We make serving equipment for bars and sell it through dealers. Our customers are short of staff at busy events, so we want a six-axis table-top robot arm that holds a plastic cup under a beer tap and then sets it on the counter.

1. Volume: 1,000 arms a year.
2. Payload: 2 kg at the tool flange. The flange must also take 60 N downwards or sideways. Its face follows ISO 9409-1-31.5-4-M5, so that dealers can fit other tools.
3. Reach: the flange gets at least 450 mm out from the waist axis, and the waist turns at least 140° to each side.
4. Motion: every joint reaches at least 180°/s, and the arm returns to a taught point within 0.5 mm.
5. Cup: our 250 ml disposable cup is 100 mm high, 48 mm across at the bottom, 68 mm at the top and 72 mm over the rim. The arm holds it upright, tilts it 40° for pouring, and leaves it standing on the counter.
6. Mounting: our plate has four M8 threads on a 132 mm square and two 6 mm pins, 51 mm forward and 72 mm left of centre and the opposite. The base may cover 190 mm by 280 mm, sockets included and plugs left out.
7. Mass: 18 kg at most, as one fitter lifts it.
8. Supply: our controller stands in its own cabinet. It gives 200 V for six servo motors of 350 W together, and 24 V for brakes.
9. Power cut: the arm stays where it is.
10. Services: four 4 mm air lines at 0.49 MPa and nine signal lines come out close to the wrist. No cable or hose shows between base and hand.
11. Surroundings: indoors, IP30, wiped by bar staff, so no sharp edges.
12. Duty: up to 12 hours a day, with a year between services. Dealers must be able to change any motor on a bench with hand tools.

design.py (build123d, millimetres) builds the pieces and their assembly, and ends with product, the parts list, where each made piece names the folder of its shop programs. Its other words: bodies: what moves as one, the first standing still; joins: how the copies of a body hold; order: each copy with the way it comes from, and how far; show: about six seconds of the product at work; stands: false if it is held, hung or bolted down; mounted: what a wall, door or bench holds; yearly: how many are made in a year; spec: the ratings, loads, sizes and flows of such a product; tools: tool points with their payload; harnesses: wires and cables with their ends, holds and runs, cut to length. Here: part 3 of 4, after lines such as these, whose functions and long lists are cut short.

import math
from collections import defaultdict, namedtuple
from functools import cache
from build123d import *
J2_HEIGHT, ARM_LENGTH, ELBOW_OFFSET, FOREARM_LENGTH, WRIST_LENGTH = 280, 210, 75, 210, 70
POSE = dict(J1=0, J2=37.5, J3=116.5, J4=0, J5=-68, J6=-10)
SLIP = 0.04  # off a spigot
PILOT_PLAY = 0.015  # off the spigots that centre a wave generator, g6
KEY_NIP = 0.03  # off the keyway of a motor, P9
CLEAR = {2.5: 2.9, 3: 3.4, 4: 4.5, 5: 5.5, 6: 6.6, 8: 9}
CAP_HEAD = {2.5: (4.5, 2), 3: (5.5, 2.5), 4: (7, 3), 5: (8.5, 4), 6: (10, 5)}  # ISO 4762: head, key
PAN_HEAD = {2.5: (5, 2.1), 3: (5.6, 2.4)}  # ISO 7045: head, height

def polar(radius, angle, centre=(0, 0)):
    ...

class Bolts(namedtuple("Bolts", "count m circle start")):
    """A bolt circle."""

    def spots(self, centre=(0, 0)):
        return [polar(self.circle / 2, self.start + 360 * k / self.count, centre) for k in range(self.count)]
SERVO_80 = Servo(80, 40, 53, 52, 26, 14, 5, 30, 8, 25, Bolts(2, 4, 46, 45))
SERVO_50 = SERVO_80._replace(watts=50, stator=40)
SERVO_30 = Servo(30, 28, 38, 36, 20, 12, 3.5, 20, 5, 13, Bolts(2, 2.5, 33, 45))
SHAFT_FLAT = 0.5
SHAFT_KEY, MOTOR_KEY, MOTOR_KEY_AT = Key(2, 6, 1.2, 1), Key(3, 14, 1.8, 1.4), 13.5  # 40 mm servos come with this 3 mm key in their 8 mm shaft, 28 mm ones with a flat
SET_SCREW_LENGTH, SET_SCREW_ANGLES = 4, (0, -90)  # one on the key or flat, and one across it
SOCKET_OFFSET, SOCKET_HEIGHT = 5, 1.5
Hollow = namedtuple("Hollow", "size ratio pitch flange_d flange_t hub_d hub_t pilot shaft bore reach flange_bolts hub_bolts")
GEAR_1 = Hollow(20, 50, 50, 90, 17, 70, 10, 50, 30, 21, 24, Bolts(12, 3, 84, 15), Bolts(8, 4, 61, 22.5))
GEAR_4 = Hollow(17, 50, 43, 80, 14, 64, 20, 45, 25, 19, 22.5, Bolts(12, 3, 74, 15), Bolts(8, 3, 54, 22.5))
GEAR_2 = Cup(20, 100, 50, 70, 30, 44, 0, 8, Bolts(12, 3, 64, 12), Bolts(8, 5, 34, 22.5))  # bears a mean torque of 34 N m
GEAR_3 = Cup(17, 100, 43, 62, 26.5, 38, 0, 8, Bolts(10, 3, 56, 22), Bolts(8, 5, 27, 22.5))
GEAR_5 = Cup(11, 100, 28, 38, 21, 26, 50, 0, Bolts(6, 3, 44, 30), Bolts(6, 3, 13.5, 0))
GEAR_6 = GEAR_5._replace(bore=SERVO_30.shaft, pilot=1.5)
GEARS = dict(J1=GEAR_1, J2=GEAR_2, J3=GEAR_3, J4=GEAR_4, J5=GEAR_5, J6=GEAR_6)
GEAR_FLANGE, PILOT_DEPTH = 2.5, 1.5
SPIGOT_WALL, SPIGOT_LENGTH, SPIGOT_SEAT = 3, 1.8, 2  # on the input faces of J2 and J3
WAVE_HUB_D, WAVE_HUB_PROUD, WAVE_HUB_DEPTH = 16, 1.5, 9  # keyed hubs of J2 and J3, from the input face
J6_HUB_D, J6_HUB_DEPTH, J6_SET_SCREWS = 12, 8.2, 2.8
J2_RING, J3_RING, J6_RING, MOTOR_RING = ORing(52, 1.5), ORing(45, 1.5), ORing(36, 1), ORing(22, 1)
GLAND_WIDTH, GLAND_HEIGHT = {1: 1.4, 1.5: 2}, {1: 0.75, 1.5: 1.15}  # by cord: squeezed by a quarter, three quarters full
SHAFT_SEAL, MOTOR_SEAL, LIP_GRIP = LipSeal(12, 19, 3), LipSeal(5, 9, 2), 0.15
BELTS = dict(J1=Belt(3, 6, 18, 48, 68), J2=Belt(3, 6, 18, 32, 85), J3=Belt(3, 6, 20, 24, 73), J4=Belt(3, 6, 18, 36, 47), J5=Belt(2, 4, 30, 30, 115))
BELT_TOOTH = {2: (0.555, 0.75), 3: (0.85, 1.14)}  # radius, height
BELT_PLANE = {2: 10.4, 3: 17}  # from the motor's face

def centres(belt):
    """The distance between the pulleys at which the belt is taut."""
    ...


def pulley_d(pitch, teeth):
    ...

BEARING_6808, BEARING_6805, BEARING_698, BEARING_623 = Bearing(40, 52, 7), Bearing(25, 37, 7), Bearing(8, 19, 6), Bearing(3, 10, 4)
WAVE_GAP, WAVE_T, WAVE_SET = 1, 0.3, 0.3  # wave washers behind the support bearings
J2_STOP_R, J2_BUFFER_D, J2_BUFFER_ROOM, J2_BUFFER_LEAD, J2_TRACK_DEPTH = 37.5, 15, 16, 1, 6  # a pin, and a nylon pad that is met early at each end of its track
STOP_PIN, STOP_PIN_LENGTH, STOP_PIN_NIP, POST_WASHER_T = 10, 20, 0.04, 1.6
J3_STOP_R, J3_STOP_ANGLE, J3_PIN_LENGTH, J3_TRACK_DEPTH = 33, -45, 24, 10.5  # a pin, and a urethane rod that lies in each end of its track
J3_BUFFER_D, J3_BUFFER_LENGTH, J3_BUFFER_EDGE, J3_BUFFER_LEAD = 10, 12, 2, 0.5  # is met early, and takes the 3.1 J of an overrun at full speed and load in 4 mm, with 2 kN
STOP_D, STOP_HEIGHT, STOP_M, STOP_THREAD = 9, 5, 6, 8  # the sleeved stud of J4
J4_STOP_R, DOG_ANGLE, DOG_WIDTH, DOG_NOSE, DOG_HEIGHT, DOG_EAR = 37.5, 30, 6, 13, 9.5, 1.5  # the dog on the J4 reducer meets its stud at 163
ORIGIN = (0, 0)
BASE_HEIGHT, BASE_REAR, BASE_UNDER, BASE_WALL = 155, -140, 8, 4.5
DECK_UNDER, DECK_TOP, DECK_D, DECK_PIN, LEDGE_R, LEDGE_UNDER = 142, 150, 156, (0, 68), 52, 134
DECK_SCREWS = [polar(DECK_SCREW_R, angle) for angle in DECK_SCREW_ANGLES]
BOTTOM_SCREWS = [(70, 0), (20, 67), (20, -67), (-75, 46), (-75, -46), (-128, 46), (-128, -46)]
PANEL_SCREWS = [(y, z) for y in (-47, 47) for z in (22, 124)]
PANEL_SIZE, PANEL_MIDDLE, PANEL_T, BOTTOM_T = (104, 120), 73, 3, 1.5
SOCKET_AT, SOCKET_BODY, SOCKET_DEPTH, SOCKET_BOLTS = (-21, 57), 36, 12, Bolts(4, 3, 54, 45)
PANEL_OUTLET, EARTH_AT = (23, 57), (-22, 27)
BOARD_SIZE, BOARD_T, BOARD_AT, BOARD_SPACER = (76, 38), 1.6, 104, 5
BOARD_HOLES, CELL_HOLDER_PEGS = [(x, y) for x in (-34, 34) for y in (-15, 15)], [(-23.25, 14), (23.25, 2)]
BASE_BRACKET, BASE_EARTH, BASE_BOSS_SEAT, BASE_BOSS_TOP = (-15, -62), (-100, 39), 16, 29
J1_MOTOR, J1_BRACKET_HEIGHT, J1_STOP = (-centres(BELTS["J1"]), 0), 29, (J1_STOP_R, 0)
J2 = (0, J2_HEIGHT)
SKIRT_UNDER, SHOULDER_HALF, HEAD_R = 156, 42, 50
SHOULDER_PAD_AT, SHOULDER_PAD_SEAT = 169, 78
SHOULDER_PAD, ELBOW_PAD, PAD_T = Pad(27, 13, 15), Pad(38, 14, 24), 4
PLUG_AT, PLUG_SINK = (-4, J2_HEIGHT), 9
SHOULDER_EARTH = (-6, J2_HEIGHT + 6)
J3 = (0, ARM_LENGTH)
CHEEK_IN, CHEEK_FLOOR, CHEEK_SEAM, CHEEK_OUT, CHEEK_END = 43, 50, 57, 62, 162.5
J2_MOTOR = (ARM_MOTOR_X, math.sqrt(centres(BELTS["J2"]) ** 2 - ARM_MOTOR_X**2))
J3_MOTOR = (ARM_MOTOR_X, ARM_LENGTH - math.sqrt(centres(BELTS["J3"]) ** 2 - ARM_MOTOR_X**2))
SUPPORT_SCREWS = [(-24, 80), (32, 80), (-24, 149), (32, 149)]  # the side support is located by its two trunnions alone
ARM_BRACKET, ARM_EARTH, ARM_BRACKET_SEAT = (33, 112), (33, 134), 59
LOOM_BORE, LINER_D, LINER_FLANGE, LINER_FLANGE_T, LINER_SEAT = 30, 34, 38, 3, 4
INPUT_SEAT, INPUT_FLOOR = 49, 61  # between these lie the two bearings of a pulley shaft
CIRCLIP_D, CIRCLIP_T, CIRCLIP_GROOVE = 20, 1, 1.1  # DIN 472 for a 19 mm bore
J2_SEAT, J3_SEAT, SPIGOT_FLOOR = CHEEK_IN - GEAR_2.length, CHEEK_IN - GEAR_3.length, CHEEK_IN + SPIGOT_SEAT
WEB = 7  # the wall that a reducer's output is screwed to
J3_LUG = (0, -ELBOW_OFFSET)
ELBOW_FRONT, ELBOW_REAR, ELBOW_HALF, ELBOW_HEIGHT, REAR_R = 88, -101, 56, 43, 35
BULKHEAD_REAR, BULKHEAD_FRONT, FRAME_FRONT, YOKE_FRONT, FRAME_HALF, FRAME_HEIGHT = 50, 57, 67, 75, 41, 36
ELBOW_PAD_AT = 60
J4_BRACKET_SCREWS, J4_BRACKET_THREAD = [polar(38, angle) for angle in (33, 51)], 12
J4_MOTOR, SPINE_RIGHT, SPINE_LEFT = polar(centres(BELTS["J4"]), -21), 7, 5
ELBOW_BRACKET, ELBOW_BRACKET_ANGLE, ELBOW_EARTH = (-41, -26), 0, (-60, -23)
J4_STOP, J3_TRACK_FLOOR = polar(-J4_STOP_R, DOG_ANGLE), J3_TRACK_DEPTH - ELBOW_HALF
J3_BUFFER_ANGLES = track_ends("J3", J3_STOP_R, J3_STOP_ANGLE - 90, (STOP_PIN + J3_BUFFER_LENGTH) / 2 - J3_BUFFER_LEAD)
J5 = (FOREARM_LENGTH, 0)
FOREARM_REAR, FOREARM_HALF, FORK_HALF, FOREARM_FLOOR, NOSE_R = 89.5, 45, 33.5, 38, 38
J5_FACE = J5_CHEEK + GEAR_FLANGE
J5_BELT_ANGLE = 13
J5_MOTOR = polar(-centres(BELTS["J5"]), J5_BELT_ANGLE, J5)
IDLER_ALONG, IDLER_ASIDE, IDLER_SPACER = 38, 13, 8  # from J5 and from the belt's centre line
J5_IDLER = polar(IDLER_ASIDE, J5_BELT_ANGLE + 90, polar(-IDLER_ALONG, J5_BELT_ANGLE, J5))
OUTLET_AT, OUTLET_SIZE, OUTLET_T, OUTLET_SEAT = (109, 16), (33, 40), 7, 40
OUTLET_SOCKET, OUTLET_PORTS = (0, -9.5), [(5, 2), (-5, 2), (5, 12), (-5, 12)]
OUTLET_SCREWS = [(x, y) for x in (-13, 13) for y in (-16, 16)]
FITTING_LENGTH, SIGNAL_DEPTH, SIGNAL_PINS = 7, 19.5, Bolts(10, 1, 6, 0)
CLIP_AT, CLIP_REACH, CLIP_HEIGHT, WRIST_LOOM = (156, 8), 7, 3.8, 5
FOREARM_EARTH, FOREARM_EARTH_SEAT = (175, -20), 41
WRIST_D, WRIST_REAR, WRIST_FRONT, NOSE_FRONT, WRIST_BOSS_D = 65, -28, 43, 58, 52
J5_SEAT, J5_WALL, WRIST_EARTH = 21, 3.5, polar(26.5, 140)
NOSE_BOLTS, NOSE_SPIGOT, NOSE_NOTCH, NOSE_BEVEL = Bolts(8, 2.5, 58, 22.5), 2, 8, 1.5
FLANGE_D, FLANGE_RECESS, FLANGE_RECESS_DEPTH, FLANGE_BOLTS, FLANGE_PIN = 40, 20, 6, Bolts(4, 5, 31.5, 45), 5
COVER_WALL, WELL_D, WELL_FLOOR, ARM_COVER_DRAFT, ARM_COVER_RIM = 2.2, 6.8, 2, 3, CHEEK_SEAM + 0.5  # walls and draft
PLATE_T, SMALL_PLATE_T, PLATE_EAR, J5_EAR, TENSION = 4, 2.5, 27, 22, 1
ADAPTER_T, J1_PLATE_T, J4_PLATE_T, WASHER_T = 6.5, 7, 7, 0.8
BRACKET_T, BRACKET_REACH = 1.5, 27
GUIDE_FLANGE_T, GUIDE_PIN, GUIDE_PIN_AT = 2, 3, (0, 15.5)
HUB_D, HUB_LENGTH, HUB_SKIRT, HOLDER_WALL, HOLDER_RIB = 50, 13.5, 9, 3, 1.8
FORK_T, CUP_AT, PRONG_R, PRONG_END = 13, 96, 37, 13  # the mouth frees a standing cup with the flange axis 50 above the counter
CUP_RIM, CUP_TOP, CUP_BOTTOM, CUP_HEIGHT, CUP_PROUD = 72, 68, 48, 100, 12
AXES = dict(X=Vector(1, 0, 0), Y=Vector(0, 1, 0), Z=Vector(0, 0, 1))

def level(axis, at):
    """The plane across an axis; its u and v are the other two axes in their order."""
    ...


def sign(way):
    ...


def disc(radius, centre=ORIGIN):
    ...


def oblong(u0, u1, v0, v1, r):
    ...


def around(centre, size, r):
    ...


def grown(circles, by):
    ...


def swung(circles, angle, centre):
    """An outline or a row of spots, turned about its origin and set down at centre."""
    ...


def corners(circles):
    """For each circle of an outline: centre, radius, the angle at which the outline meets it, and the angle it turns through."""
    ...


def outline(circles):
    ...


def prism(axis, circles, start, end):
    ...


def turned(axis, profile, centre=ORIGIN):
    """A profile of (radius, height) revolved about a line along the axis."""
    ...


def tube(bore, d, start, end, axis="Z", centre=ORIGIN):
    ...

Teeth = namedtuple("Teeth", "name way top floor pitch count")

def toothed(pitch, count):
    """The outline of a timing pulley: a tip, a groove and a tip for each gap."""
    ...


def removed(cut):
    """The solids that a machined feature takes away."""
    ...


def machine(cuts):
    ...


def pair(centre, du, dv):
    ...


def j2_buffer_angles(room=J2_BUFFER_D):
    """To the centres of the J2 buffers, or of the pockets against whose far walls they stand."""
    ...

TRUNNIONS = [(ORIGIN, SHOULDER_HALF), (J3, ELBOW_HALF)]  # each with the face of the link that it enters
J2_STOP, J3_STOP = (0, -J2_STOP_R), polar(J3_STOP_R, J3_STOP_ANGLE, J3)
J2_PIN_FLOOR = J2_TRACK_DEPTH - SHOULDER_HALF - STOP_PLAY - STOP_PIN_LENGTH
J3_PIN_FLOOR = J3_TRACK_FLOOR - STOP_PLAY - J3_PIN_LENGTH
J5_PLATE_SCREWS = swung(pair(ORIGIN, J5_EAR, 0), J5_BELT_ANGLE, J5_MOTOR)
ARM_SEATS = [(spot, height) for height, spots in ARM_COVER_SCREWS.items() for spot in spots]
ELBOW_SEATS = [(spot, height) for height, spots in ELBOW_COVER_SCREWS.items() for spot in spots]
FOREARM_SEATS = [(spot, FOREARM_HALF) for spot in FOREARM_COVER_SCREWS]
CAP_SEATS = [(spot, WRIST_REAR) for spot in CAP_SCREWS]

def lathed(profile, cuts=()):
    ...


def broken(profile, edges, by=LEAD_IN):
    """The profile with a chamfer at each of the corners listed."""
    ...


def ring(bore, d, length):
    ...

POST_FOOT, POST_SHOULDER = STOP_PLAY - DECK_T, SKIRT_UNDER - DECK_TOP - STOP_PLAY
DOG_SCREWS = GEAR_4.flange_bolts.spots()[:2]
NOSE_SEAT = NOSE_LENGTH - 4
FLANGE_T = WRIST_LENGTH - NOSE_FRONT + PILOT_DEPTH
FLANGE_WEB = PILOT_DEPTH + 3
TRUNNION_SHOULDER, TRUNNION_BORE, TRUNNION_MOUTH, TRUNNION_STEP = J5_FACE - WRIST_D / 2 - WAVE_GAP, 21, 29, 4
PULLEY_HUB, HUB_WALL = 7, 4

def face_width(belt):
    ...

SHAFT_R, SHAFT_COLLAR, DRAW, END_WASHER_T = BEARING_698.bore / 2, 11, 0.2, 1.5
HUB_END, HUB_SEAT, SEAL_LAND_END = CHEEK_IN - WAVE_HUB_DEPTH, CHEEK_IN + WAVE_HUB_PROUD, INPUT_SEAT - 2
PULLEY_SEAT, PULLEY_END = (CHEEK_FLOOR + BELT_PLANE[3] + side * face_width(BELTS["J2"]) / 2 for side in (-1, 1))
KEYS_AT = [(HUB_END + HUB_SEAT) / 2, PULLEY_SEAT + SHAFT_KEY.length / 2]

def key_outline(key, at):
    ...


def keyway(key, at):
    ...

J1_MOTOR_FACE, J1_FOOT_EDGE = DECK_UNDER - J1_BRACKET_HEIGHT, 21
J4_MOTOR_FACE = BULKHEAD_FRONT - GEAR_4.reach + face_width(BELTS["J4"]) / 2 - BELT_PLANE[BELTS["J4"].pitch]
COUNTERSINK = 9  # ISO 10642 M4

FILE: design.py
def make_loom_bracket():
    with BuildPart() as bracket:
        with BuildSketch():
            add(outline(oblong(-5, BRACKET_REACH + 8, -5, 5, 3)))
            Circle(CLEAR[5] / 2, mode=Mode.SUBTRACT)
            with Locations(*pair((BRACKET_REACH, 0), 4, 0)):
                SlotOverall(5, 2, rotation=90, mode=Mode.SUBTRACT)
        extrude(amount=BRACKET_T)
    return bracket.part


def make_encoder_board():
    with BuildPart() as board:
        with BuildSketch():
            Rectangle(*BOARD_SIZE)
            with Locations(*BOARD_HOLES):
                Circle(1.6, mode=Mode.SUBTRACT)
            with Locations(*CELL_HOLDER_PEGS):
                Circle(1.3, mode=Mode.SUBTRACT)
        extrude(amount=BOARD_T)
    return board.part


# ======== Bought units and standard parts

RUN = 0.05  # running gap inside a bought unit
INPUT_NECK = 4.5  # radius of the J5 input shaft in its case


def flatted(d, start, end, flat=SHAFT_FLAT):
    """What a flat takes off the +x side of a shaft."""
    return Solid.make_box(2, d, end - start, Plane(origin=(d / 2 - flat, -d / 2, start)))


def servo_block(servo, start, end, fluted=True):
    with BuildPart() as block:
        with BuildSketch(level("Z", start)):
            Rectangle(servo.frame, servo.frame)
            Circle(servo.corner / 2, mode=Mode.INTERSECT)
            with Locations(*servo.bolts.spots()):
                Circle(CAP_HEAD[servo.bolts.m][0] / 2 + 0.8 if fluted else CLEAR[servo.bolts.m] / 2, mode=Mode.SUBTRACT)
        extrude(amount=end - start)
    return block.part


def servo_case(servo):
    with BuildPart() as case:
        add(servo_block(servo, -servo.flange, 0, fluted=False))
        add(servo_block(servo, -servo.stator, -servo.flange))
        add(lathed(ring(MOTOR_SEAL.d, servo.spigot - PILOT_PLAY, MOTOR_SEAL.width)))
        add(prism("Z", disc(servo.frame * 0.42), 4 - servo.stator, -8), mode=Mode.SUBTRACT)
        Hole(servo.shaft / 2 + RUN)
    return case.part


def servo_winding(servo):
    return tube(servo.frame * 0.5, servo.frame * 0.84, 5 - servo.stator, -9)


def servo_rotor(servo):
    r, magnet, lining = (servo.shaft - 0.02) / 2, servo.frame * 0.24, -servo.stator - 4
    with BuildPart() as rotor:
        add(prism("Z", disc(r), -servo.stator - servo.brake - 4, servo.reach))
        add(prism("Z", disc(magnet), 4 + RUN - servo.stator, -8 - RUN))
        add(prism("Z", disc(servo.frame * 0.35), lining, lining + 2.5))
        add(prism("Z", disc(servo.frame * 0.3), -servo.stator - servo.brake - 4, -servo.stator - servo.brake - 3))
        add(flatted(servo.shaft, 2.5, servo.reach) if servo is SERVO_30 else removed(keyway(MOTOR_KEY._replace(width=MOTOR_KEY.width - KEY_NIP), MOTOR_KEY_AT)), mode=Mode.SUBTRACT)
    return rotor.part


def servo_brake(servo):
    with BuildPart() as brake:
        add(servo_block(servo, -servo.stator - servo.brake, -servo.stator))
        add(prism("Z", disc(servo.frame * 0.38), -servo.stator - 4.2, -servo.stator), mode=Mode.SUBTRACT)
        add(prism("Z", disc(servo.shaft / 2 + 0.5), -servo.stator - servo.brake, 0), mode=Mode.SUBTRACT)
    return brake.part


def servo_length(servo):
    return servo.stator + servo.brake + servo.encoder


TERMINATOR, TERMINATOR_AT = (3, 4, 10), (SERVO_30.frame / 2 + 1.5, -5, -servo_length(SERVO_30))  # on the side of the J6 encoder


def servo_encoder(servo):
    """With a JST PA socket for motor and brake, and a DF11 socket for the encoder bus."""
    rear = -servo_length(servo)
    mouth = rear - SOCKET_HEIGHT
    with BuildPart() as encoder:
        add(servo_block(servo, rear, rear + servo.encoder))
        add(prism("Z", disc(servo.frame * 0.36), rear + servo.encoder - 6, rear + servo.encoder), mode=Mode.SUBTRACT)
        for y, size, depth in ((SOCKET_OFFSET, (14.4, 5.7), 4.6), (-SOCKET_OFFSET, (14.4, 5.4), 4.6)):
            add(prism("Z", grown(around((0, y), size, 0.2), 0.9), mouth, rear))
            add(prism("Z", around((0, y), size, 0.2), mouth, mouth + depth), mode=Mode.SUBTRACT)
    return encoder.part

def bolt_holes(bolts, d, start, end):
    return [prism("Z", disc(d / 2, spot), start, end) for spot in bolts.spots()]


def thread_depth(bolts):
    return {3: 7, 4: 9, 5: 8.5}[bolts.m]


def gear_bearing(gear):
    """The ring of crossed rollers."""
    r, z = (gear.hub_d / 2, gear.hub_t + gear.flange_t / 2 - 1) if isinstance(gear, Hollow) else (gear.out_d / 2, gear.length - 7.5)
    return turned("Z", [(r - 2.2, z), (r, z - 2.2), (r + 2.2, z), (r, z + 2.2)])


def gear_seal(gear):
    d, z = (gear.hub_d - 4, gear.hub_t + 0.5) if isinstance(gear, Hollow) else (gear.out_d + 2 * RUN, gear.length - 4.5)
    return tube(d, d + 4, z, z + 2)


def circular_spline(gear):
    """The fixed part. A hollow unit has z = 0 at its hub's face, a cup unit at its input face."""
    teeth = gear.pitch / 2 + RUN
    with BuildPart() as case:
        if isinstance(gear, Hollow):
            neck, pilot, top = gear.shaft / 2 + 1.5 + RUN, (gear.pilot - SLIP) / 2, gear.hub_t + gear.flange_t - 4 - RUN
            add(lathed(broken([(pilot, -3), (pilot, 0), (gear.hub_d / 2, 0), (gear.hub_d / 2, top), (teeth + 1.5, top), (teeth + 1.5, 11), (teeth, 11), (teeth, 1), (neck, 1), (neck, -3)], (0, 2))))
            add(bolt_holes(gear.hub_bolts, gear.hub_bolts.m, 0, thread_depth(gear.hub_bolts)), mode=Mode.SUBTRACT)
        else:
            r, out, top, floor = (gear.d - SLIP) / 2, gear.out_d / 2 + RUN, gear.length - 2.5, gear.length - 11
            mouth = [(teeth, 0)] if gear.bore else [(teeth, 2), (INPUT_NECK + RUN, 2), (INPUT_NECK + RUN, 0)]
            add(lathed(broken([(r, 0), (r, top), (out, top), (out, floor), (teeth + 1, floor), (teeth + 1, 8), (teeth, 8), *mouth], (1,))))
            if gear.flange_d:
                add([tube(gear.d - 2, gear.d - PILOT_PLAY, 0, GEAR_FLANGE), tube(gear.d - 2, gear.flange_d - SLIP, gear.pilot, gear.pilot + GEAR_FLANGE)])
                add(bolt_holes(gear.case_bolts, CLEAR[3], 0, top), mode=Mode.SUBTRACT)
            else:
                add(tube(2 * teeth, gear.pitch + 2 * SPIGOT_WALL - SLIP, -SPIGOT_LENGTH, 0))
                add(bolt_holes(gear.case_bolts, 3, 0, thread_depth(gear.case_bolts)), mode=Mode.SUBTRACT)
        add([gear_bearing(gear), gear_seal(gear)], mode=Mode.SUBTRACT)
    return case.part


def flexspline(gear):
    """The thin toothed cup, with the output flange."""
    teeth = gear.pitch / 2
    with BuildPart() as output:
        if isinstance(gear, Hollow):
            r, neck, hub, top = (gear.flange_d - SLIP) / 2, gear.shaft / 2 + RUN, gear.hub_d / 2 + RUN, gear.hub_t + gear.flange_t
            add(lathed(broken([(r, gear.hub_t), (r, top), (neck, top), (neck, top - 4), (teeth - 0.6, top - 4), (teeth - 0.6, 2), (teeth, 2), (teeth, top - 4), (hub, top - 4), (hub, gear.hub_t)], (1,))))
            add(bolt_holes(gear.flange_bolts, CLEAR[3], 0, top), mode=Mode.SUBTRACT)
        else:
            r, floor = (gear.out_d - SLIP) / 2, gear.length - 11 - RUN
            add(lathed(broken([(teeth, 2.5), (teeth, floor), (r, floor), (r, gear.length), (0, gear.length), (0, floor + 2), (3.5, floor + 2), (3.5, floor - 1), (teeth - 0.6, floor - 1), (teeth - 0.6, 2.5)], (3,))))
            add(bolt_holes(gear.out_bolts, gear.out_bolts.m, gear.length - thread_depth(gear.out_bolts), gear.length), mode=Mode.SUBTRACT)
        add(gear_bearing(gear), mode=Mode.SUBTRACT)
    return output.part


def keyed_bore(start, end, key=SHAFT_KEY):
    return prism("Z", disc(SHAFT_R + 0.005), start, end) + Solid.make_box(SHAFT_R + key.in_hub, key.width, end - start, Plane(origin=(0, -key.width / 2, start)))


def set_screw_holes(m, hub, z):
    return [prism("X", disc(m / 2, (0, z)), 0, hub).rotate(Axis.Z, angle) for angle in SET_SCREW_ANGLES]


def wave_generator(axis):
    gear = GEARS[axis]
    cam = gear.pitch / 2 - 0.6 - RUN
    with BuildPart() as wave:
        if isinstance(gear, Hollow):
            r, collar, top = (gear.shaft - 0.03) / 2, face_width(BELTS[axis]) + PULLEY_HUB - gear.reach, gear.hub_t + gear.flange_t - 0.5
            add(lathed(broken([(r, -gear.reach), (r, collar), (r + 1.5, collar), (r + 1.5, 1 + RUN), (r + 3, 1 + RUN), (r + 3, 3), (cam, 3), (cam, 10), (r + 1.5, 10), (r + 1.5, top - 3.5 - RUN), (r, top - 3.5 - RUN), (r, top),
                               (gear.bore / 2, top), (gear.bore / 2, -gear.reach)], (0,))))
            add(flatted(gear.shaft, -gear.reach, collar), mode=Mode.SUBTRACT)
        elif axis == "J5":
            add([prism("Z", disc(INPUT_NECK), 0, gear.length - 12 - 2 * RUN), prism("Z", disc(cam), 2 + RUN, 7.5)])
            add(prism("Z", disc((SERVO_30.shaft - 0.02) / 2), J5_FACE - FOREARM_FLOOR - SERVO_30.reach, 0) - flatted(SERVO_30.shaft, -20, 0))
        elif axis == "J6":
            add([tube(gear.bore, J6_HUB_D, 0, J6_HUB_DEPTH), tube(gear.bore, 2 * cam, J6_HUB_DEPTH - 4, J6_HUB_DEPTH)])
            add(set_screw_holes(2.5, J6_HUB_D, J6_SET_SCREWS), mode=Mode.SUBTRACT)
        else:
            add([prism("Z", disc(WAVE_HUB_D / 2), -WAVE_HUB_PROUD, WAVE_HUB_DEPTH), prism("Z", disc(cam), 2 + RUN, 7.5)])
            add(keyed_bore(-WAVE_HUB_PROUD, WAVE_HUB_DEPTH), mode=Mode.SUBTRACT)
    return wave.part


def motor_pulley_sizes(belt):
    """Where the hub starts and ends, from the motor's face, its diameter, the bore and the set screws."""
    return (4.2, 7.8, 13, SERVO_30.shaft, 2.5) if belt.pitch == 2 else (6, 13.4, 18, SERVO_80.shaft, 3)


def motor_pulley(belt, flanged=True):
    """A keyway or a D-shaped bore carries the torque; two set screws take up the play and hold the pulley along the shaft."""
    start, end, hub, bore, m = motor_pulley_sizes(belt)
    rim, far = pulley_d(belt.pitch, belt.small) / 2, 2 * BELT_PLANE[belt.pitch] - end
    with BuildPart() as pulley:
        add(prism("Z", disc(rim), end, far))
        machine([Teeth("teeth", "+Z", far, end, belt.pitch, belt.small)])
        add(prism("Z", disc(hub / 2), start, end))
        if flanged:
            add([prism("Z", disc(rim + 1.3), end, end + 0.4), prism("Z", disc(rim + 1.3), far - 0.4, far)])
        add(keyed_bore(start, far, MOTOR_KEY) if bore == SERVO_80.shaft else prism("Z", disc(bore / 2), start, far) - flatted(bore, start, far, SHAFT_FLAT - 0.02), mode=Mode.SUBTRACT)
        add(set_screw_holes(m, hub, (start + end) / 2), mode=Mode.SUBTRACT)
    return pulley.part


def keyed_pulley(belt):
    with BuildPart() as pulley:
        add(prism("Z", toothed(belt.pitch, belt.large), 0, face_width(belt)))
        add(keyed_bore(0, face_width(belt)), mode=Mode.SUBTRACT)
    return pulley.part


def parallel_key(key):
    return prism("X", key_outline(key, 0), 0, key.width)


def o_ring(seal):
    with BuildPart() as rubber:
        Torus((seal.bore + seal.cord) / 2, seal.cord / 2)
    return rubber.part


def lip_seal(seal):
    """z = 0 is its back. The lip faces the grease, and is drawn into the shaft by what it grips."""
    r, rim, top, wall = seal.bore / 2, seal.d / 2, seal.width, 0.3 * seal.width
    return lathed([(rim, 0), (rim, top), (rim - wall, top), (rim - wall, wall), (r + 1.5 * wall, wall), (r + wall, top), (r + 0.2, top), (r - LIP_GRIP, top - wall), (r + wall / 2, wall), (r + wall / 2, 0)])


def make_circlip():
    with BuildPart() as clip:
        with BuildSketch():
            Circle(CIRCLIP_D / 2)
            Circle(CIRCLIP_D / 2 - 2, mode=Mode.SUBTRACT)
            with Locations(*pair((7.2, 0), 0, 3.3)):
                Circle(1.9)
                Circle(1, mode=Mode.SUBTRACT)
            with Locations((CIRCLIP_D / 2, 0)):
                Rectangle(CIRCLIP_D / 2, 3.4, mode=Mode.SUBTRACT)
        extrude(amount=CIRCLIP_T)
    return clip.part


def toothed_belt(belt, idler=False):
    """The driven pulley is at the origin and the motor along -x. Teeth are drawn on the free spans only."""
    inside = [(0, 0, pulley_d(belt.pitch, belt.large) / 2 + 0.02), (-centres(belt), 0, pulley_d(belt.pitch, belt.small) / 2 + 0.02)]
    if idler:
        inside.append((-IDLER_ALONG, -IDLER_ASIDE, -BEARING_623.d / 2 - belt.pitch / 3))
    with BuildPart() as loop:
        with BuildSketch():
            add(outline(grown(inside, belt.pitch / 3)))
            add(outline(inside), mode=Mode.SUBTRACT)
            wraps, (tooth_r, tooth_height) = corners(inside), BELT_TOOTH[belt.pitch]
            for (centre, r, start, turn), (following, following_r, angle, _) in zip(wraps, wraps[1:] + wraps[:1]):
                a, b = Vector(polar(r, start + turn, centre)), Vector(polar(following_r, angle, following))
                along = (b - a).normalized()
                first = a + AXES["Z"].cross(along) * (tooth_height - tooth_r)
                with Locations(*[first + along * belt.pitch * k for k in range(3, int((b - a).length / belt.pitch) - 2)]):
                    Circle(tooth_r)
        extrude(amount=belt.width / 2, both=True)
    return loop.part


def bearing_ring(bearing, outer):
    split_d = bearing.bore + 0.32 * (bearing.d - bearing.bore)
    return lathed(ring(split_d + 2 * RUN, bearing.d, bearing.width)) if outer else lathed(ring(bearing.bore, split_d, bearing.width))


def screw(m, length, head, key, recess):
    """A shank under a head of the given profile, with a hexagon socket, or with a cross if there is no key."""
    top = head[-1][1]
    with BuildPart() as piece:
        add(lathed([(0, -length), (m * 0.38, -length), (m / 2, m * 0.12 - length), *head, (0, top)]))
        with BuildSketch(level("Z", top)):
            if key:
                RegularPolygon(key / 2, 6, major_radius=False)
            else:
                Rectangle(m, m / 4)
                Rectangle(m / 4, m)
        extrude(amount=-recess, mode=Mode.SUBTRACT)
    return piece.part


def cap_screw(m, length):
    d, key = CAP_HEAD[m]
    return screw(m, length, [(m / 2, 0), (d / 2, 0), (d / 2, 0.9 * m), (0.45 * d, m)], key, 0.55 * m)


def pan_screw(m, length):
    d, height = PAN_HEAD[m]
    return screw(m, length, [(m / 2, 0), (d / 2, 0), (d / 2, 0.45 * height), (0.42 * d, 0.8 * height), (0.29 * d, height)], None, 0.6 * height)


def countersunk_screw(m, length):
    return screw(m, length, [(m / 2, (m - COUNTERSINK) / 2), (COUNTERSINK / 2, 0)], 2.5, 1.8)


def set_screw(m, length=SET_SCREW_LENGTH):
    return screw(m, length, [(m / 2, 0)], m / 2, 0.52 * m)


def dowel(d, length):
    return lathed(broken([(d / 2, 0), (d / 2, length), (0, length), (0, 0)], (0, 1)))


def hexagon(across, start, end):
    return Solid.extrude(level("Z", start) * Face(Wire.make_polygon([polar(across / math.sqrt(3), 60 * k) for k in range(6)])), (0, 0, end - start))


def wave_washer(bearing):
    """Seated at z = 0, it bears on the inner ring only."""
    swing = (WAVE_GAP + WAVE_SET - WAVE_T) / 2
    rims = [Edge.make_spline([(*polar(bearing.bore / 2 + out, a), swing * (1 + math.cos(math.radians(6 * a)))) for a in range(0, 360, 10)], periodic=True) for out in (0.1, 1.8)]
    with BuildPart() as washer:
        add(Solid.extrude(Face.make_surface_from_curves(*rims), (0, 0, WAVE_T)))
    return washer.part


def make_stop_stud():
    return lathed([(STOP_M / 2, -STOP_THREAD), (STOP_M / 2, 0), (STOP_D / 2, 0), (STOP_D / 2, STOP_HEIGHT), (0, STOP_HEIGHT), (0, -STOP_THREAD)])


def make_air_fitting():
    with BuildPart() as fitting:
        add([prism("Z", disc(2.5), -3, 0), hexagon(7, 0, 3), prism("Z", disc(2), 3, FITTING_LENGTH)])
        Hole(0.9)
    return fitting.part


def make_air_plug():
    return screw(5, 3, [(2.5, 0), (3.5, 0), (3.5, 2), (3, 2.5)], 2.5, 2)


def make_signal_socket():
    with BuildPart() as socket:
        add(lathed([(4.5, -SIGNAL_DEPTH), (4.5, -14), (6, -14), (6, 0), (7, 0), (7, 1.5), (4.5, 1.5), (4.5, -9), (0, -9), (0, -SIGNAL_DEPTH)]))
        add(bolt_holes(SIGNAL_PINS, 0.5, -9, -5))
    return socket.part


def make_earth_nut():
    with BuildPart() as nut:
        add(hexagon(7, 0, 3.2))
        Hole(2)
    return nut.part


def lock_washer(m):
    with BuildPart() as washer:
        add(tube(m + 0.3, 2 * m, 0, WASHER_T))
        with PolarLocations(m, 11):
            Box(0.45 * m, 0.4, 2, mode=Mode.SUBTRACT)
    return washer.part


def make_dust_cap():
    return lathed([(8.25, 1.5), (8.25, 2.5), (7.25, 3.5), (0, 3.5), (0, 1.5), (3.5, 1.5), (3.5, -3), (4.2, -3), (4.65, -2.4), (4.65, 1.5)])


MAIN_PINS = [spot for count, circle in ((6, 7), (12, 14), (12, 21), (18, 28)) for spot in Bolts(count, 1, circle, 0).spots()]


def make_main_socket():
    with BuildPart() as socket:
        with BuildSketch():
            RectangleRounded(46, 46, 4)
            with Locations(*SOCKET_BOLTS.spots()):
                Circle(CLEAR[3] / 2, mode=Mode.SUBTRACT)
        extrude(amount=3)
        add(lathed([(SOCKET_BODY / 2, -SOCKET_DEPTH), (SOCKET_BODY / 2, 1), (20, 1), (20, 8), (21, 9), (21, 20), (18.5, 20), (18.5, 7), (0, 7), (0, -SOCKET_DEPTH)]))
        add([prism("Z", disc(0.5, spot), 7, 14) for spot in MAIN_PINS])
    return socket.part


def make_cable_clip():
    r = WRIST_LOOM / 2
    with BuildPart() as clip:
        add(prism("Z", oblong(-3.5, CLIP_REACH, -3.5, 3.5, 1), 0, 1.6))
        add(prism("Y", disc(r + 0.8, (CLIP_REACH, CLIP_HEIGHT)), -3.5, 3.5))
        add(prism("Y", disc(r, (CLIP_REACH, CLIP_HEIGHT)), -4, 4), mode=Mode.SUBTRACT)
        Hole(CLEAR[3] / 2)
    return clip.part


# ======== Where each copy sits, in the order in which the arm is built

FRAME = {"base": Rot(0, 0, 180)}
FRAME["shoulder"] = FRAME["base"] * Rot(0, 0, POSE["J1"])
FRAME["upper arm"] = FRAME["shoulder"] * Pos(0, 0, J2_HEIGHT) * Rot(0, POSE["J2"], 0)
FRAME["elbow"] = FRAME["upper arm"] * Pos(0, 0, ARM_LENGTH) * Rot(0, POSE["J3"] - 90, 0) * Pos(0, 0, ELBOW_OFFSET)
FRAME["forearm"] = FRAME["elbow"] * Rot(POSE["J4"], 0, 0)
FRAME["wrist"] = FRAME["forearm"] * Pos(FOREARM_LENGTH, 0, 0) * Rot(0, POSE["J5"], 0)
FRAME["tool"] = FRAME["wrist"] * Pos(WRIST_LENGTH, 0, 0) * Rot(POSE["J6"], 0, 0)
PLACES, BODIES, JOINS = defaultdict(list), defaultdict(list, {link: [] for link in FRAME}), []
DRIVE = defaultdict(dict)  # by axis: the copies of its drive, and the places of motor and reducer
FLIP = Rot(180, 0, 0)


def on(link, way, at, spot=ORIGIN, spin=0):
    """A place on a link whose z points along way."""
    plane = level(way[1], at)
    return FRAME[link] * Plane(plane.from_local_coords(spot), plane.x_dir, AXES[way[1]] * sign(way)).location * Rot(0, 0, spin)


def point(place, *local):
    return [round(c, 4) for c in (place * Pos(*local)).position]


def heading(place, *local):
    return [round(c, 6) for c in ((place * Pos(*(local or (0, 0, 1)))).position - place.position).normalized()]


def fit(piece, body, place=None):
    PLACES[piece].append(FRAME[body] if place is None else place)
    BODIES[body].append(f"{piece}-{len(PLACES[piece])}")
    return BODIES[body][-1]


def put(copies, place=None, travel=30):
    """A step of the order: the copies come down the z axis of place."""
    step = {"put": [copies] if isinstance(copies, str) else copies}
    return step if place is None else {**step, "from": heading(place), "travel": travel}


def lay(piece, body, place, travel=30):
    return put(fit(piece, body, place), place, travel)


def drive_in(piece, link, way, at, spots, travel=26):
    return put([fit(piece, link, on(link, way, at, spot)) for spot in spots], on(link, way, at), travel)


def pressed(step, into, how="press"):
    JOINS.extend([copy, into, how] for copy in step["put"])
    return step


def group(name, steps, place, travel):
    return [{"group": name, "steps": steps}, put("@" + name, place, travel)]


def reducer(axis, case_link, output_link, case_place, output_place):
    """The parts that come as one unit. A wave generator with a bore is fixed to its shaft first."""
    parts = {"circular spline": (case_link, case_place), "roller bearing": (case_link, case_place), "oil seal": (case_link, case_place),
             "flexspline": (output_link, output_place), "wave generator": (f"{axis} input", case_place)}
    DRIVE[axis].update({part: fit(f"{axis} {part}", *where) for part, where in parts.items()}, link=case_link, gear=case_place)
    return [DRIVE[axis][part] for part in parts if part != "wave generator" or axis not in ("J2", "J3", "J6")]


SERVO_PARTS = dict(case=servo_case, winding=servo_winding, rotor=servo_rotor, brake=servo_brake, encoder=servo_encoder)


def motor(axis, servo, link, place, rotor_body):
    DRIVE[axis].update({part: fit(f"Servo {servo.watts} W {part}", rotor_body if part == "rotor" else link, place) for part in SERVO_PARTS}, motor=place, servo=servo)
    return [*(DRIVE[axis][part] for part in SERVO_PARTS), *([fit("Servo 30 W oil seal", link, place)] if servo is SERVO_30 else [])]


def motor_screws(servo, link, place, length):
    stack = [(f"Screw M2.5x{length}", 0)] if servo is SERVO_30 else [("Lock washer M4", 0), (f"Screw M4x{length}", WASHER_T)]
    return [put([fit(piece, link, place * Pos(*spot, -servo.flange - off) * FLIP) for spot in servo.bolts.spots()], place * FLIP, servo_length(servo) + 10) for piece, off in stack]


def set_screws(m, body, place, seats, travel):
    """A hub's two set screws, whose points stand so far from its axis."""
    return [lay(f"Set screw M{m}x4", body, place * Rot(0, 0, angle) * Pos(seat + SET_SCREW_LENGTH, 0, 0) * Rot(0, 90, 0), travel) for angle, seat in zip(SET_SCREW_ANGLES, seats)]


def key_in(piece, key, shaft, body, place):
    return pressed(put(fit(piece, body, place * Pos(SHAFT_R - key.in_shaft, 0, 0)), place * Rot(0, 90, 0), 5), shaft)


def ring_in(seal, link, place):
    """place is on the face that squeezes the O-ring into its groove."""
    return lay(f"O-ring {seal.bore}x{seal.cord}", link, place * Pos(0, 0, -GLAND_HEIGHT[seal.cord] / 2), 20)


def hub_pulley(piece, axis, role, body, place):
    start, end, _, bore, m = motor_pulley_sizes(BELTS[axis])
    keys = [key_in("Motor key", MOTOR_KEY, DRIVE[axis]["rotor"], body, place * Pos(0, 0, MOTOR_KEY_AT))] if bore == SERVO_80.shaft else []
    seat = bore / 2 + (MOTOR_KEY.width - MOTOR_KEY.in_shaft if keys else -SHAFT_FLAT)
    DRIVE[axis][role] = fit(piece, body, place)
    return [*keys, put(DRIVE[axis][role], place), *set_screws(m, body, place * Pos(0, 0, (start + end) / 2), (seat, bore / 2 - 0.01), 8)]


def belt_motor(axis, servo, link, place, plate, screw_length, way_in, travel):
    """A motor with its plate and pulley, built aside and put in. At J1 the pulley goes on first, as a foot of the bracket hides a set screw."""
    unit, mount = [put(motor(axis, servo, link, place, f"{axis} rotor"))], [lay(plate, link, place), *motor_screws(servo, link, place, screw_length)]
    pulley = hub_pulley(f"Pulley {BELTS[axis].small} teeth", axis, "motor pulley", f"{axis} rotor", place)
    return group(f"{axis} motor", unit + (pulley + mount if axis == "J1" else mount + pulley), way_in, travel)


def belt_on(axis):
    drive = DRIVE[axis]
    small, up = Vector(point(drive["motor"], 0, 0, BELT_PLANE[BELTS[axis].pitch])), Vector(heading(drive["motor"]))
    large = drive["gear"].position + up * (small - drive["gear"].position).dot(up)
    drive["belt"] = fit(f"{axis} belt", drive["link"], Plane(large, large - small, up).location)
    return {"put": [drive["belt"]], "in_place": "wound"}  # an endless belt, hooked over the slack motor's pulley, slid onto the flangeless driven one and then tensioned


def ball_bearing(name, housing, outer_body, inner_body, place, how="press"):
    """z = 0 is the floor of the seat."""
    rings = [fit(f"Bearing {name} outer ring", outer_body, place), fit(f"Bearing {name} inner ring", inner_body, place)]
    JOINS.append([rings[0], housing, how])
    return put(rings, place, 20)


def hollow_drive(axis, case_link, link, way, hub_face, housing, screws):
    """Reducer, pulley and guide tube, put together on the bench and fitted to the link that the reducer turns. Two screws of J4 also hold its stop dog."""
    gear, case, output = GEARS[axis], on(case_link, way, hub_face), on(link, way, hub_face)
    seat, flange = output * Pos(0, 0, gear.hub_t + gear.flange_t + GUIDE_FLANGE_T), output * Pos(0, 0, gear.hub_t)
    pulley, dog = case * Pos(0, 0, -gear.reach), DOG_SCREWS if axis == "J4" else []
    DRIVE[axis]["pulley"] = fit(f"{axis} pulley", f"{axis} input", pulley)
    unit = [
        put(reducer(axis, case_link, link, case, output)),
        put(DRIVE[axis]["pulley"], case * FLIP),
        *set_screws(3, f"{axis} input", pulley * Pos(0, 0, face_width(BELTS[axis]) + PULLEY_HUB / 2), (gear.shaft / 2 - SHAFT_FLAT, gear.shaft / 2 - 0.015), 10),
        put(fit(f"{axis} guide tube", link, seat * FLIP), output, 70),
    ]
    return [
        pressed(put(fit("Dowel 3x8", link, seat * Pos(*GUIDE_PIN_AT, 0.2 - GUIDE_FLANGE_T)), seat * FLIP), housing),
        *group(f"{axis} reducer", unit, output * FLIP, 70),
        *([lay("Stop dog", link, flange * Pos((Vector(dog[0]) + Vector(dog[1])) / 2) * Rot(0, 0, DOG_ANGLE + 90) * FLIP, 45)] if dog else []),
        put([fit(screws, link, flange * Pos(*spot, -DOG_EAR * (spot in dog)) * FLIP) for spot in gear.flange_bolts.spots()], output * FLIP, 45),
    ]


def input_shaft(axis, spot, seal):
    """Bearings, circlip, shaft with wave generator, and pulley, fitted to the upper arm on the bench. A lip seal and an O-ring keep the reducer's grease in."""
    body, inward = f"{axis} input", on("upper arm", "-Y", 0)
    shaft = fit("Pulley shaft", body, on("upper arm", "+Y", 0, spot))

    def key(at):
        return key_in("Shaft key", SHAFT_KEY, shaft, body, on("upper arm", "+Y", at, spot))

    def end_screw(way, at):
        return [lay("End washer", body, on("upper arm", way, at, spot)), lay("Screw M3x8", body, on("upper arm", way, at + sign(way) * END_WASHER_T, spot))]

    DRIVE[axis]["pulley"] = fit(f"{axis} pulley", body, on("upper arm", "+Y", PULLEY_SEAT, spot))
    return [
        *[ball_bearing("698", "Upper arm-1", "upper arm", body, on("upper arm", "-Y", INPUT_FLOOR - k * BEARING_698.width, spot)) for k in (0, 1)],
        lay("Circlip 19", "upper arm", on("upper arm", "-Y", INPUT_SEAT, spot), 15),
        pressed(lay("Shaft seal", "upper arm", on("upper arm", "-Y", INPUT_SEAT - CIRCLIP_T, spot), 15), "Upper arm-1"),
        ring_in(seal, "upper arm", on("upper arm", "-Y", CHEEK_IN + SPIGOT_LENGTH, spot)),
        *group(f"{axis} shaft", [put(shaft), key(KEYS_AT[0]), put(DRIVE[axis]["wave generator"], inward), *end_screw("-Y", HUB_END)], inward, 40),
        lay("Pulley spacer", body, on("upper arm", "+Y", INPUT_FLOOR, spot)),
        key(KEYS_AT[1]),
        put(DRIVE[axis]["pulley"], inward * FLIP),
        *end_screw("+Y", PULLEY_END),
    ]


def arm_motor(axis, servo, spot, spin):
    place = on("upper arm", "+Y", CHEEK_FLOOR, spot, spin)
    return [*belt_motor(axis, servo, "upper arm", place, "Motor plate", 10, place, 130),
            drive_in("Screw M4x10", "upper arm", "+Y", CHEEK_FLOOR + PLATE_T, pair(spot, PLATE_EAR, 0)), belt_on(axis)]


def loom_bracket(link, way, at, spot, spin):
    return [lay("Loom bracket", link, on(link, way, at, spot, spin), 20), drive_in("Screw M5x8", link, way, at + sign(way) * BRACKET_T, [spot])]


EARTHS = {}  # by link: its earth screw, the bare face under it and its thread


def earth_screw(link, way, at, spot, m=4):
    steps = [drive_in(f"Lock washer M{m}", link, way, at, [spot], 70), drive_in("Earth screw" if m == 4 else "Wrist earth screw", link, way, at + sign(way) * WASHER_T, [spot], 70)]
    EARTHS[link] = steps[1]["put"][0], on(link, way, at, spot), m
    return steps


def pad_on(piece, pad, link, place):
    return [lay(piece, link, place), put([fit("Countersunk screw M4x10", link, place * Pos(*spot, PAD_T)) for spot in pair(ORIGIN, pad.holes / 2, 0)], place)]


def outlet(name, link, place):
    steps = [put(fit("Outlet block", link, place)), lay("Signal socket", link, place * Pos(*OUTLET_SOCKET, OUTLET_T)),
             put([fit("Air fitting", link, place * Pos(*spot) * FLIP) for spot in OUTLET_PORTS], place * FLIP)]
    return [*group(name, steps, place, 30), put([fit("Screw M2.5x8", link, place * Pos(*spot, OUTLET_T - 2)) for spot in OUTLET_SCREWS], place)]


def cover_on(piece, link, way, seats, place=None):
    out = sign(way)
    return [put(fit(piece, link, place), on(link, way, 0), 90),
            put([fit("Cover screw M3x8", link, on(link, way, out * (abs(seat) + WELL_FLOOR), spot)) for spot, seat in seats], on(link, way, 0))]


PANEL_FACE = BASE_REAR - PANEL_T
BASE_OUTLET, FOREARM_OUTLET = on("base", "-X", PANEL_FACE, PANEL_OUTLET, 90), on("forearm", "+Z", OUTLET_SEAT, OUTLET_AT)
J6_GEAR_FACE = NOSE_FRONT - GEAR_6.length
J6_MOTOR_FACE = J6_GEAR_FACE + GEAR_6.pilot - ADAPTER_T


def waist_steps():
    """The whole J1 drive is built and tensioned under the upturned shoulder, then lowered into the base and screwed down from below."""
    place, post = on("base", "+Z", J1_MOTOR_FACE, J1_MOTOR), on("base", "+Z", DECK_TOP, J1_STOP)
    buffers = [on("shoulder", "-Y", J2_TRACK_DEPTH / 2 - SHOULDER_HALF, polar(J2_STOP_R, angle, J2), angle) * turn for angle, turn in zip(j2_buffer_angles(), (Rot(), FLIP))]
    deck = [
        put(fit("Deck", "base", on("base", "+Z", DECK_UNDER))),
        lay("Stop post", "base", post),
        drive_in("Post washer", "base", "-Z", DECK_UNDER, [J1_STOP]),
        drive_in("Screw M6x8", "base", "-Z", DECK_UNDER - POST_WASHER_T, [J1_STOP]),
        pressed(lay("J1 buffer", "base", post * Pos(0, 0, POST_SHOULDER)), "Stop post-1"),
    ]
    waist = [
        put(fit("Shoulder", "shoulder")),
        drive_in("Inspection plug", "shoulder", "+X", HEAD_R - 1.5, [PLUG_AT]),
        *[step for way in ("+Y", "-Y") for step in pad_on("Shoulder pad", SHOULDER_PAD, "shoulder", on("shoulder", way, sign(way) * SHOULDER_PAD_SEAT, (0, SHOULDER_PAD_AT)))],
        pressed(put([fit("J2 buffer", "shoulder", buffer) for buffer in buffers], buffers[0]), "Shoulder-1", "glue"),
        *hollow_drive("J1", "base", "shoulder", "+Z", DECK_TOP, "Shoulder-1", "Screw M3x25"),
        *group("deck", deck, post * FLIP, 50),
        drive_in("Screw M4x16", "base", "-Z", DECK_UNDER, GEAR_1.hub_bolts.spots()),
        *belt_motor("J1", SERVO_80, "base", place, "J1 motor bracket", 12, place * FLIP, 40),
        belt_on("J1"),
        drive_in("Washer M4", "base", "-Z", J1_MOTOR_FACE, pair(J1_MOTOR, 0, PLATE_EAR)),
        drive_in("Screw M4x40", "base", "-Z", J1_MOTOR_FACE - WASHER_T, pair(J1_MOTOR, 0, PLATE_EAR), 100),
    ]
    return [
        put(fit("Base", "base")),
        pressed(drive_in("Dowel 4x12", "base", "+Z", DECK_UNDER - 6.5, [DECK_PIN]), "Base-1"),
        *group("waist", waist, FRAME["base"], 145),
        drive_in("Screw M5x16", "base", "-Z", LEDGE_UNDER, DECK_SCREWS, 160),
        *loom_bracket("base", "-Z", BASE_BOSS_SEAT, BASE_BRACKET, -90),
        *earth_screw("base", "-Z", BASE_BOSS_SEAT, BASE_EARTH),
    ]


def wrist_steps():
    j5_case, j6_motor = on("forearm", "-Y", J5_FACE, J5), on("wrist", "+X", J6_MOTOR_FACE)
    j5 = [put(reducer("J5", "forearm", "wrist", j5_case, on("wrist", "-Y", J5_FACE))), *hub_pulley("J5 pulley", "J5", "pulley", "J5 input", on("forearm", "+Y", FOREARM_FLOOR, J5))]
    j6_case = on("wrist", "+X", J6_GEAR_FACE)
    j6_reducer = reducer("J6", "wrist", "tool", j6_case, on("tool", "+X", J6_GEAR_FACE - WRIST_LENGTH))
    j6_servo = [
        put(fit("Motor adapter", "wrist", j6_motor)),
        ring_in(MOTOR_RING, "wrist", j6_motor * FLIP),
        put(motor("J6", SERVO_30, "wrist", j6_motor, "J6 input"), j6_motor * FLIP),
        *motor_screws(SERVO_30, "wrist", j6_motor, 8),  # their threadlocker also seals the two threads
        put(DRIVE["J6"]["wave generator"], j6_motor),
        *set_screws(2.5, "J6 input", j6_case * Pos(0, 0, J6_SET_SCREWS), (SERVO_30.shaft / 2 - SHAFT_FLAT, SERVO_30.shaft / 2 - 0.01), 25),
        ring_in(J6_RING, "wrist", j6_case),
    ]
    j6 = [
        put(fit("Wrist nose", "wrist", on("wrist", "+X", WRIST_FRONT - NOSE_SPIGOT))),
        put(j6_reducer, j6_motor * FLIP),
        *group("J6 motor", j6_servo, j6_motor * FLIP, 25),
        drive_in("Screw M3x14", "wrist", "-X", J6_MOTOR_FACE, GEAR_6.case_bolts.spots(), 85),
    ]
    trunnion = on("forearm", "+Y", -J5_FACE, J5)
    support = [put(fit("Forearm support", "forearm", trunnion)), pressed(put(fit("Wrist liner", "forearm", trunnion), j5_case), "Forearm support-1"),
               lay("Wave washer 25", "forearm", trunnion * Pos(0, 0, TRUNNION_SHOULDER))]
    wrist = [put(fit("Wrist body", "wrist")), ball_bearing("6805", "Wrist body-1", "wrist", "forearm", on("wrist", "-Y", BEARING_6805.width - WRIST_D / 2))]
    flange = on("tool", "+X", -FLANGE_T)
    pinned = [put(fit("Tool flange", "tool", flange)), pressed(drive_in("Dowel 5x12", "tool", "+X", -7, [(0, FLANGE_BOLTS.circle / 2)]), "Tool flange-1")]
    return [
        *group("wrist", wrist, on("forearm", "+X", 0), 90),
        *group("J5 reducer", j5, j5_case * FLIP, 40),
        drive_in("Screw M3x8", "forearm", "+Y", J5_FACE, GEAR_5.case_bolts.spots(J5)),
        drive_in("Screw M3x8", "wrist", "-Y", J5_SEAT - J5_WALL, GEAR_5.out_bolts.spots(), 80),
        *group("wrist support", support, j5_case, 30),
        drive_in("Screw M3x8", "forearm", "-Y", -J5_FACE, GEAR_5.case_bolts.spots(J5)),
        *group("J6 drive", j6, j6_motor, 95),
        drive_in("Screw M2.5x16", "wrist", "+X", WRIST_FRONT - NOSE_SPIGOT + NOSE_SEAT, NOSE_BOLTS.spots()),
        *group("flange", pinned, flange, 30),  # its pin is pressed in on the bench, so that the J6 bearing takes none of that force
        drive_in("Screw M3x8", "tool", "+X", FLANGE_WEB - FLANGE_T, GEAR_6.out_bolts.spots()),
    ]


def forearm_steps():
    return [
        put(fit("Forearm", "forearm")),
        *hollow_drive("J4", "elbow", "forearm", "+X", BULKHEAD_FRONT, "Forearm-1", "Screw M3x20"),
        *wrist_steps(),
        lay("Cable clip", "forearm", on("forearm", "-Y", -FOREARM_FLOOR, CLIP_AT, -90)),
        drive_in("Screw M3x6", "forearm", "-Y", -FOREARM_FLOOR - 1.6, [CLIP_AT]),
    ]

def j5_motor_steps():
    """The motor goes in once the loom is tied to the guide tube behind it."""
    place, idler = on("forearm", "+Y", FOREARM_FLOOR, J5_MOTOR, -J5_BELT_ANGLE), on("forearm", "+Y", FOREARM_FLOOR + IDLER_SPACER, J5_IDLER)
    return [
        *belt_motor("J5", SERVO_30, "forearm", place, "J5 motor plate", 6, place, 90),
        drive_in("Screw M3x8", "forearm", "+Y", FOREARM_FLOOR + SMALL_PLATE_T, J5_PLATE_SCREWS),
        belt_on("J5"),
        lay("Idler spacer", "forearm", on("forearm", "+Y", FOREARM_FLOOR, J5_IDLER)),
        put([fit("Bearing 623 outer ring", "J5 idler", idler), fit("Bearing 623 inner ring", "forearm", idler)], idler),
        drive_in("Idler screw", "forearm", "+Y", FOREARM_FLOOR + IDLER_SPACER + BEARING_623.width, [J5_IDLER]),
    ]


def elbow_steps():
    place = on("elbow", "+X", J4_MOTOR_FACE, J4_MOTOR)
    buffers = [on("elbow", "-Y", J3_TRACK_FLOOR - J3_BUFFER_D / 2, polar(J3_STOP_R, angle, J3_LUG), angle) for angle in J3_BUFFER_ANGLES]
    return [
        put(fit("Elbow frame", "elbow")),
        ball_bearing("6808", "Elbow frame-1", "elbow", "upper arm", on("elbow", "-Y", BEARING_6808.width - ELBOW_HALF, J3_LUG)),
        pressed(put([fit("J3 buffer", "elbow", buffer) for buffer in buffers], buffers[0]), "Elbow frame-1", "glue"),
        drive_in("Stop stud", "elbow", "+X", FRAME_FRONT, [J4_STOP]),
        *group("forearm", forearm_steps(), place, 60),
        drive_in("Screw M3x12", "elbow", "-X", BULKHEAD_REAR, GEAR_4.hub_bolts.spots()),
        *belt_motor("J4", SERVO_80, "elbow", place, "J4 motor bracket", 12, on("elbow", "+Y", 0), 60),
        belt_on("J4"),  # hung on the motor's pulley while the motor is still loose, as its shaft ends close to a screw of the reducer
        drive_in("Washer M4", "elbow", "-X", J4_MOTOR_FACE, J4_BRACKET_SCREWS),
        drive_in("Screw M4x40", "elbow", "-X", J4_MOTOR_FACE - WASHER_T, J4_BRACKET_SCREWS, 45),
        *loom_bracket("elbow", "-Y", -SPINE_RIGHT, ELBOW_BRACKET, ELBOW_BRACKET_ANGLE),
        *pad_on("Elbow pad", ELBOW_PAD, "elbow", on("elbow", "+Z", ELBOW_HEIGHT - PAD_T, (ELBOW_PAD_AT, 0), 90)),
    ]


def upper_arm_steps():
    left, right = on("upper arm", "+Y", 0), on("upper arm", "-Y", 0)
    j2 = reducer("J2", "upper arm", "shoulder", on("upper arm", "-Y", CHEEK_IN), on("shoulder", "-Y", CHEEK_IN, J2))
    j3 = reducer("J3", "upper arm", "elbow", on("upper arm", "-Y", CHEEK_IN, J3), on("elbow", "-Y", CHEEK_IN, J3_LUG))
    arm = [put(fit("Upper arm", "upper arm")), *input_shaft("J2", ORIGIN, J2_RING), *input_shaft("J3", J3, J3_RING),
           put(j3, right, 100), drive_in("Screw M3x20", "upper arm", "+Y", CHEEK_SEAM, GEAR_3.case_bolts.spots(J3))]
    support = [
        put(fit("Arm support", "upper arm")),
        pressed(drive_in("Stop pin", "upper arm", "+Y", J2_PIN_FLOOR, [J2_STOP]), "Arm support-1"),
        pressed(drive_in("J3 stop pin", "upper arm", "+Y", J3_PIN_FLOOR, [J3_STOP]), "Arm support-1"),
        pressed(put([fit("Loom liner", "upper arm", on("upper arm", "+Y", -face - LINER_SEAT - LINER_FLANGE_T, spot)) for spot, face in TRUNNIONS], right), "Arm support-1"),
        put([fit("Wave washer 40", "upper arm", on("upper arm", "+Y", -face - WAVE_GAP, spot)) for spot, face in TRUNNIONS], left),
    ]
    web = J2_SEAT - WEB
    return [
        put(j2, left, 50),
        drive_in("Screw M5x14", "shoulder", "-Y", web, GEAR_2.out_bolts.spots(J2), 70),
        ball_bearing("6808", "Shoulder-1", "shoulder", "upper arm", on("shoulder", "-Y", BEARING_6808.width - SHOULDER_HALF, J2)),
        *earth_screw("shoulder", "-Y", web, SHOULDER_EARTH),
        *group("arm", arm, left, 120),
        drive_in("Screw M3x12", "upper arm", "+Y", CHEEK_FLOOR, GEAR_2.case_bolts.spots()),
        *arm_motor("J2", SERVO_80, J2_MOTOR, 90),
        *arm_motor("J3", SERVO_50, J3_MOTOR, -90),
        *group("elbow", elbow_steps(), right, 130),
        drive_in("Screw M5x14", "elbow", "-Y", J3_SEAT - WEB, GEAR_3.out_bolts.spots(J3_LUG), 90),
        # The support finds its place in the two bearings; its screws and the reducers' case screws, which the belts leave free, get their torque after that.
        *group("side support", support, right, 40),
        drive_in("Screw M4x16", "upper arm", "-Y", -CHEEK_FLOOR, SUPPORT_SCREWS),
        *loom_bracket("upper arm", "-Y", -ARM_BRACKET_SEAT, ARM_BRACKET, 180),
        *j5_motor_steps(),
        *earth_screw("upper arm", "-Y", -ARM_BRACKET_SEAT, ARM_EARTH),
        *earth_screw("elbow", "-Y", -SPINE_RIGHT, ELBOW_EARTH),
        *earth_screw("forearm", "-Y", -FOREARM_EARTH_SEAT, FOREARM_EARTH),
        *earth_screw("wrist", "-X", WRIST_REAR, WRIST_EARTH, 3),
        pressed(put(fit("Bus terminator", "wrist", DRIVE["J6"]["motor"] * Pos(*TERMINATOR_AT)), on("wrist", "-X", 0)), DRIVE["J6"]["encoder"], "glue"),
    ]


def panel_steps():
    posts = swung(BOARD_HOLES, 0, (0, BOARD_AT))
    steps = [
        put(fit("Connector panel", "base", on("base", "+X", PANEL_FACE))),
        pressed(put([fit("Board spacer", "base", on("base", "+X", PANEL_FACE, spot)) for spot in posts], BASE_OUTLET), "Connector panel-1"),
        pressed(put(fit("Earth stud", "base", on("base", "+X", PANEL_FACE, EARTH_AT)), BASE_OUTLET), "Connector panel-1"),
        lay("Encoder board", "base", on("base", "+X", BASE_REAR + BOARD_SPACER, (0, BOARD_AT))),
        drive_in("Screw M3x6", "base", "+X", BASE_REAR + BOARD_SPACER + BOARD_T, posts),
        lay("Main socket", "base", on("base", "-X", PANEL_FACE, SOCKET_AT)),
        drive_in("Screw M3x6", "base", "-X", PANEL_FACE - 3, SOCKET_BOLTS.spots(SOCKET_AT)),
        *outlet("base outlet", "base", BASE_OUTLET),
        drive_in("Lock washer M4", "base", "+X", BASE_REAR, [EARTH_AT]),
        drive_in("Earth nut", "base", "+X", BASE_REAR + WASHER_T, [EARTH_AT]),
    ]
    return [*group("panel", steps, BASE_OUTLET, 50), drive_in("Screw M3x8", "base", "-X", PANEL_FACE, PANEL_SCREWS)]


def closing_steps():
    cup = FRAME["tool"] * Pos(CUP_AT, 0, 0)
    return [
        *outlet("hand outlet", "forearm", FOREARM_OUTLET),
        pressed(lay("Dust cap", "forearm", FOREARM_OUTLET * Pos(*OUTLET_SOCKET, OUTLET_T)), "Signal socket-2"),
        put([fit("Air plug", "forearm", FOREARM_OUTLET * Pos(*spot, OUTLET_T)) for spot in OUTLET_PORTS], FOREARM_OUTLET),
        put(fit("Bottom plate", "base", on("base", "+Z", BASE_UNDER - BOTTOM_T)), FRAME["base"] * FLIP),
        drive_in("Screw M3x6", "base", "-Z", BASE_UNDER - BOTTOM_T, BOTTOM_SCREWS),
        *cover_on("Elbow cover left", "elbow", "+Y", ELBOW_SEATS),
        *cover_on("Elbow cover right", "elbow", "-Y", ELBOW_SEATS),
        *cover_on("Arm cover left", "upper arm", "+Y", ARM_SEATS),
        *cover_on("Arm cover right", "upper arm", "-Y", ARM_SEATS),
        *cover_on("Forearm cover", "forearm", "+Y", FOREARM_SEATS),
        *cover_on("Forearm cover", "forearm", "-Y", FOREARM_SEATS, FRAME["forearm"] * FLIP),
        *cover_on("Wrist cap", "wrist", "-X", CAP_SEATS),
        put(fit("Cup holder", "tool"), on("tool", "+X", 0)),
        drive_in("Screw M5x20", "tool", "+X", HUB_LENGTH - 0.1, FLANGE_BOLTS.spots()),
        pressed(lay("Cup", "tool", cup, CUP_HEIGHT + 5), "Cup holder-1", "rests"),
        pressed(lay("Beer", "tool", cup, CUP_HEIGHT + 5), "Cup-1", "rests"),
    ]


ORDER = [*waist_steps(), *upper_arm_steps(), *panel_steps(), *closing_steps()]


# ======== Wiring
# The controller stands in its own cabinet; every rail but the back-up comes from it, fused there, through the main socket.
#   Motor phases, 200 V, from its six servo stages: 1.0 A (J1, J2, J4), 0.7 A (J3) and 0.5 A (J5, J6), three times that at peak.
#     J1 has a lead of its own; the others are reached through the power tail and the loom.
#   Earth: a wire to the stud on the panel and on to a screw in the base, which stays bonded with the panel off; and an AWG20 bond along the arm
#     to a screw on every other link, 0.08 ohm to the wrist. Each screw has a serrated washer on a bare seat.
#     The ring terminals take 0.5 to 1.5 mm2, that is the wire in and the wire out. Each motor has an earth wire of its own as a second path.
#   Brakes, 24 V, 0.25 A each, from its six brake outputs, in the motors' plugs. Its emergency stop cuts both rails, and the springs close the brakes.
#   Encoders, 5 V, 0.4 A in all, which the controller holds at the encoder board through two sense wires. From there an AWG24 pair runs in and out
#     of the plugs of J2 to J6 and loses 0.10 V, or 0.11 V at 50 C. J1 has a short stub.
#   Encoder bus: one screened RS-485 pair by the same way. It ends in 120 ohms at the controller and at J6.
#   Encoder back-up, 3.6 V, 0.3 mA, from the lithium cell on that board, behind 220 ohms and a diode. It is changed with the 5 V on.
#   Hand: nine signal lines of 24 V in two screened cables and four 4 mm air lines for 0.49 MPa, from the outlet on the panel to the one on the forearm.
# The screens are earthed through pins of their own, and part the low-voltage cores from the phases. Every solder joint has a shrink sleeve.
# The loom is pinned and tested on the bench. There it is threaded through the J1 reducer and tied to the tongue of the guide tube, in the open,
# and it goes into the shoulder with them. It is threaded on as the arm grows: its outer plugs pass the guide tubes one by one, the hoses last.
# It has no sleeve: at every joint its members lie loose and greased, so that each bends and twists alone. The hoses are the stiffest, and bear
# a radius of 20 and 450 degrees a metre. Rubber tape lies under each tie, and PTFE tape on the edge of the J4 motor that the loom passes.
# The leads behind the panel are left untied and long, so that it can be drawn off to reach cell, board and plugs.

POWER = [("U", "red"), ("V", "white"), ("W", "black"), ("PE", "green-yellow"), ("BK+", "yellow"), ("BK-", "blue")]
BUS = [("+5V", "red", 0.4), ("GND", "black", 0.4), ("SD+", "blue", 0.02), ("SD-", "violet", 0.02), ("SCREEN", "grey", 0), ("VBAT", "brown", 0.01)]
HAND = ["brown", "red", "orange", "yellow", "green", "blue", "violet", "grey", "white"]
AMPS = {80: 1.0, 50: 0.7, 30: 0.5}
POWER_WIRE, SUPPLY_WIRE, SIGNAL_WIRE = "AWG26 PTFE flex 600 V", "AWG24 PTFE flex 600 V", "AWG28 PTFE flex 600 V"
LOOSE = {"+5V": SUPPLY_WIRE, "GND": SUPPLY_WIRE, "VBAT": SIGNAL_WIRE}  # the nets of the bus that run beside its screened pair
TIE_RISE = 7.2  # from a bracket to the middle of the loom
MAIN_REAR = PLACES["Main socket"][0] * Pos(0, 0, -SOCKET_DEPTH)
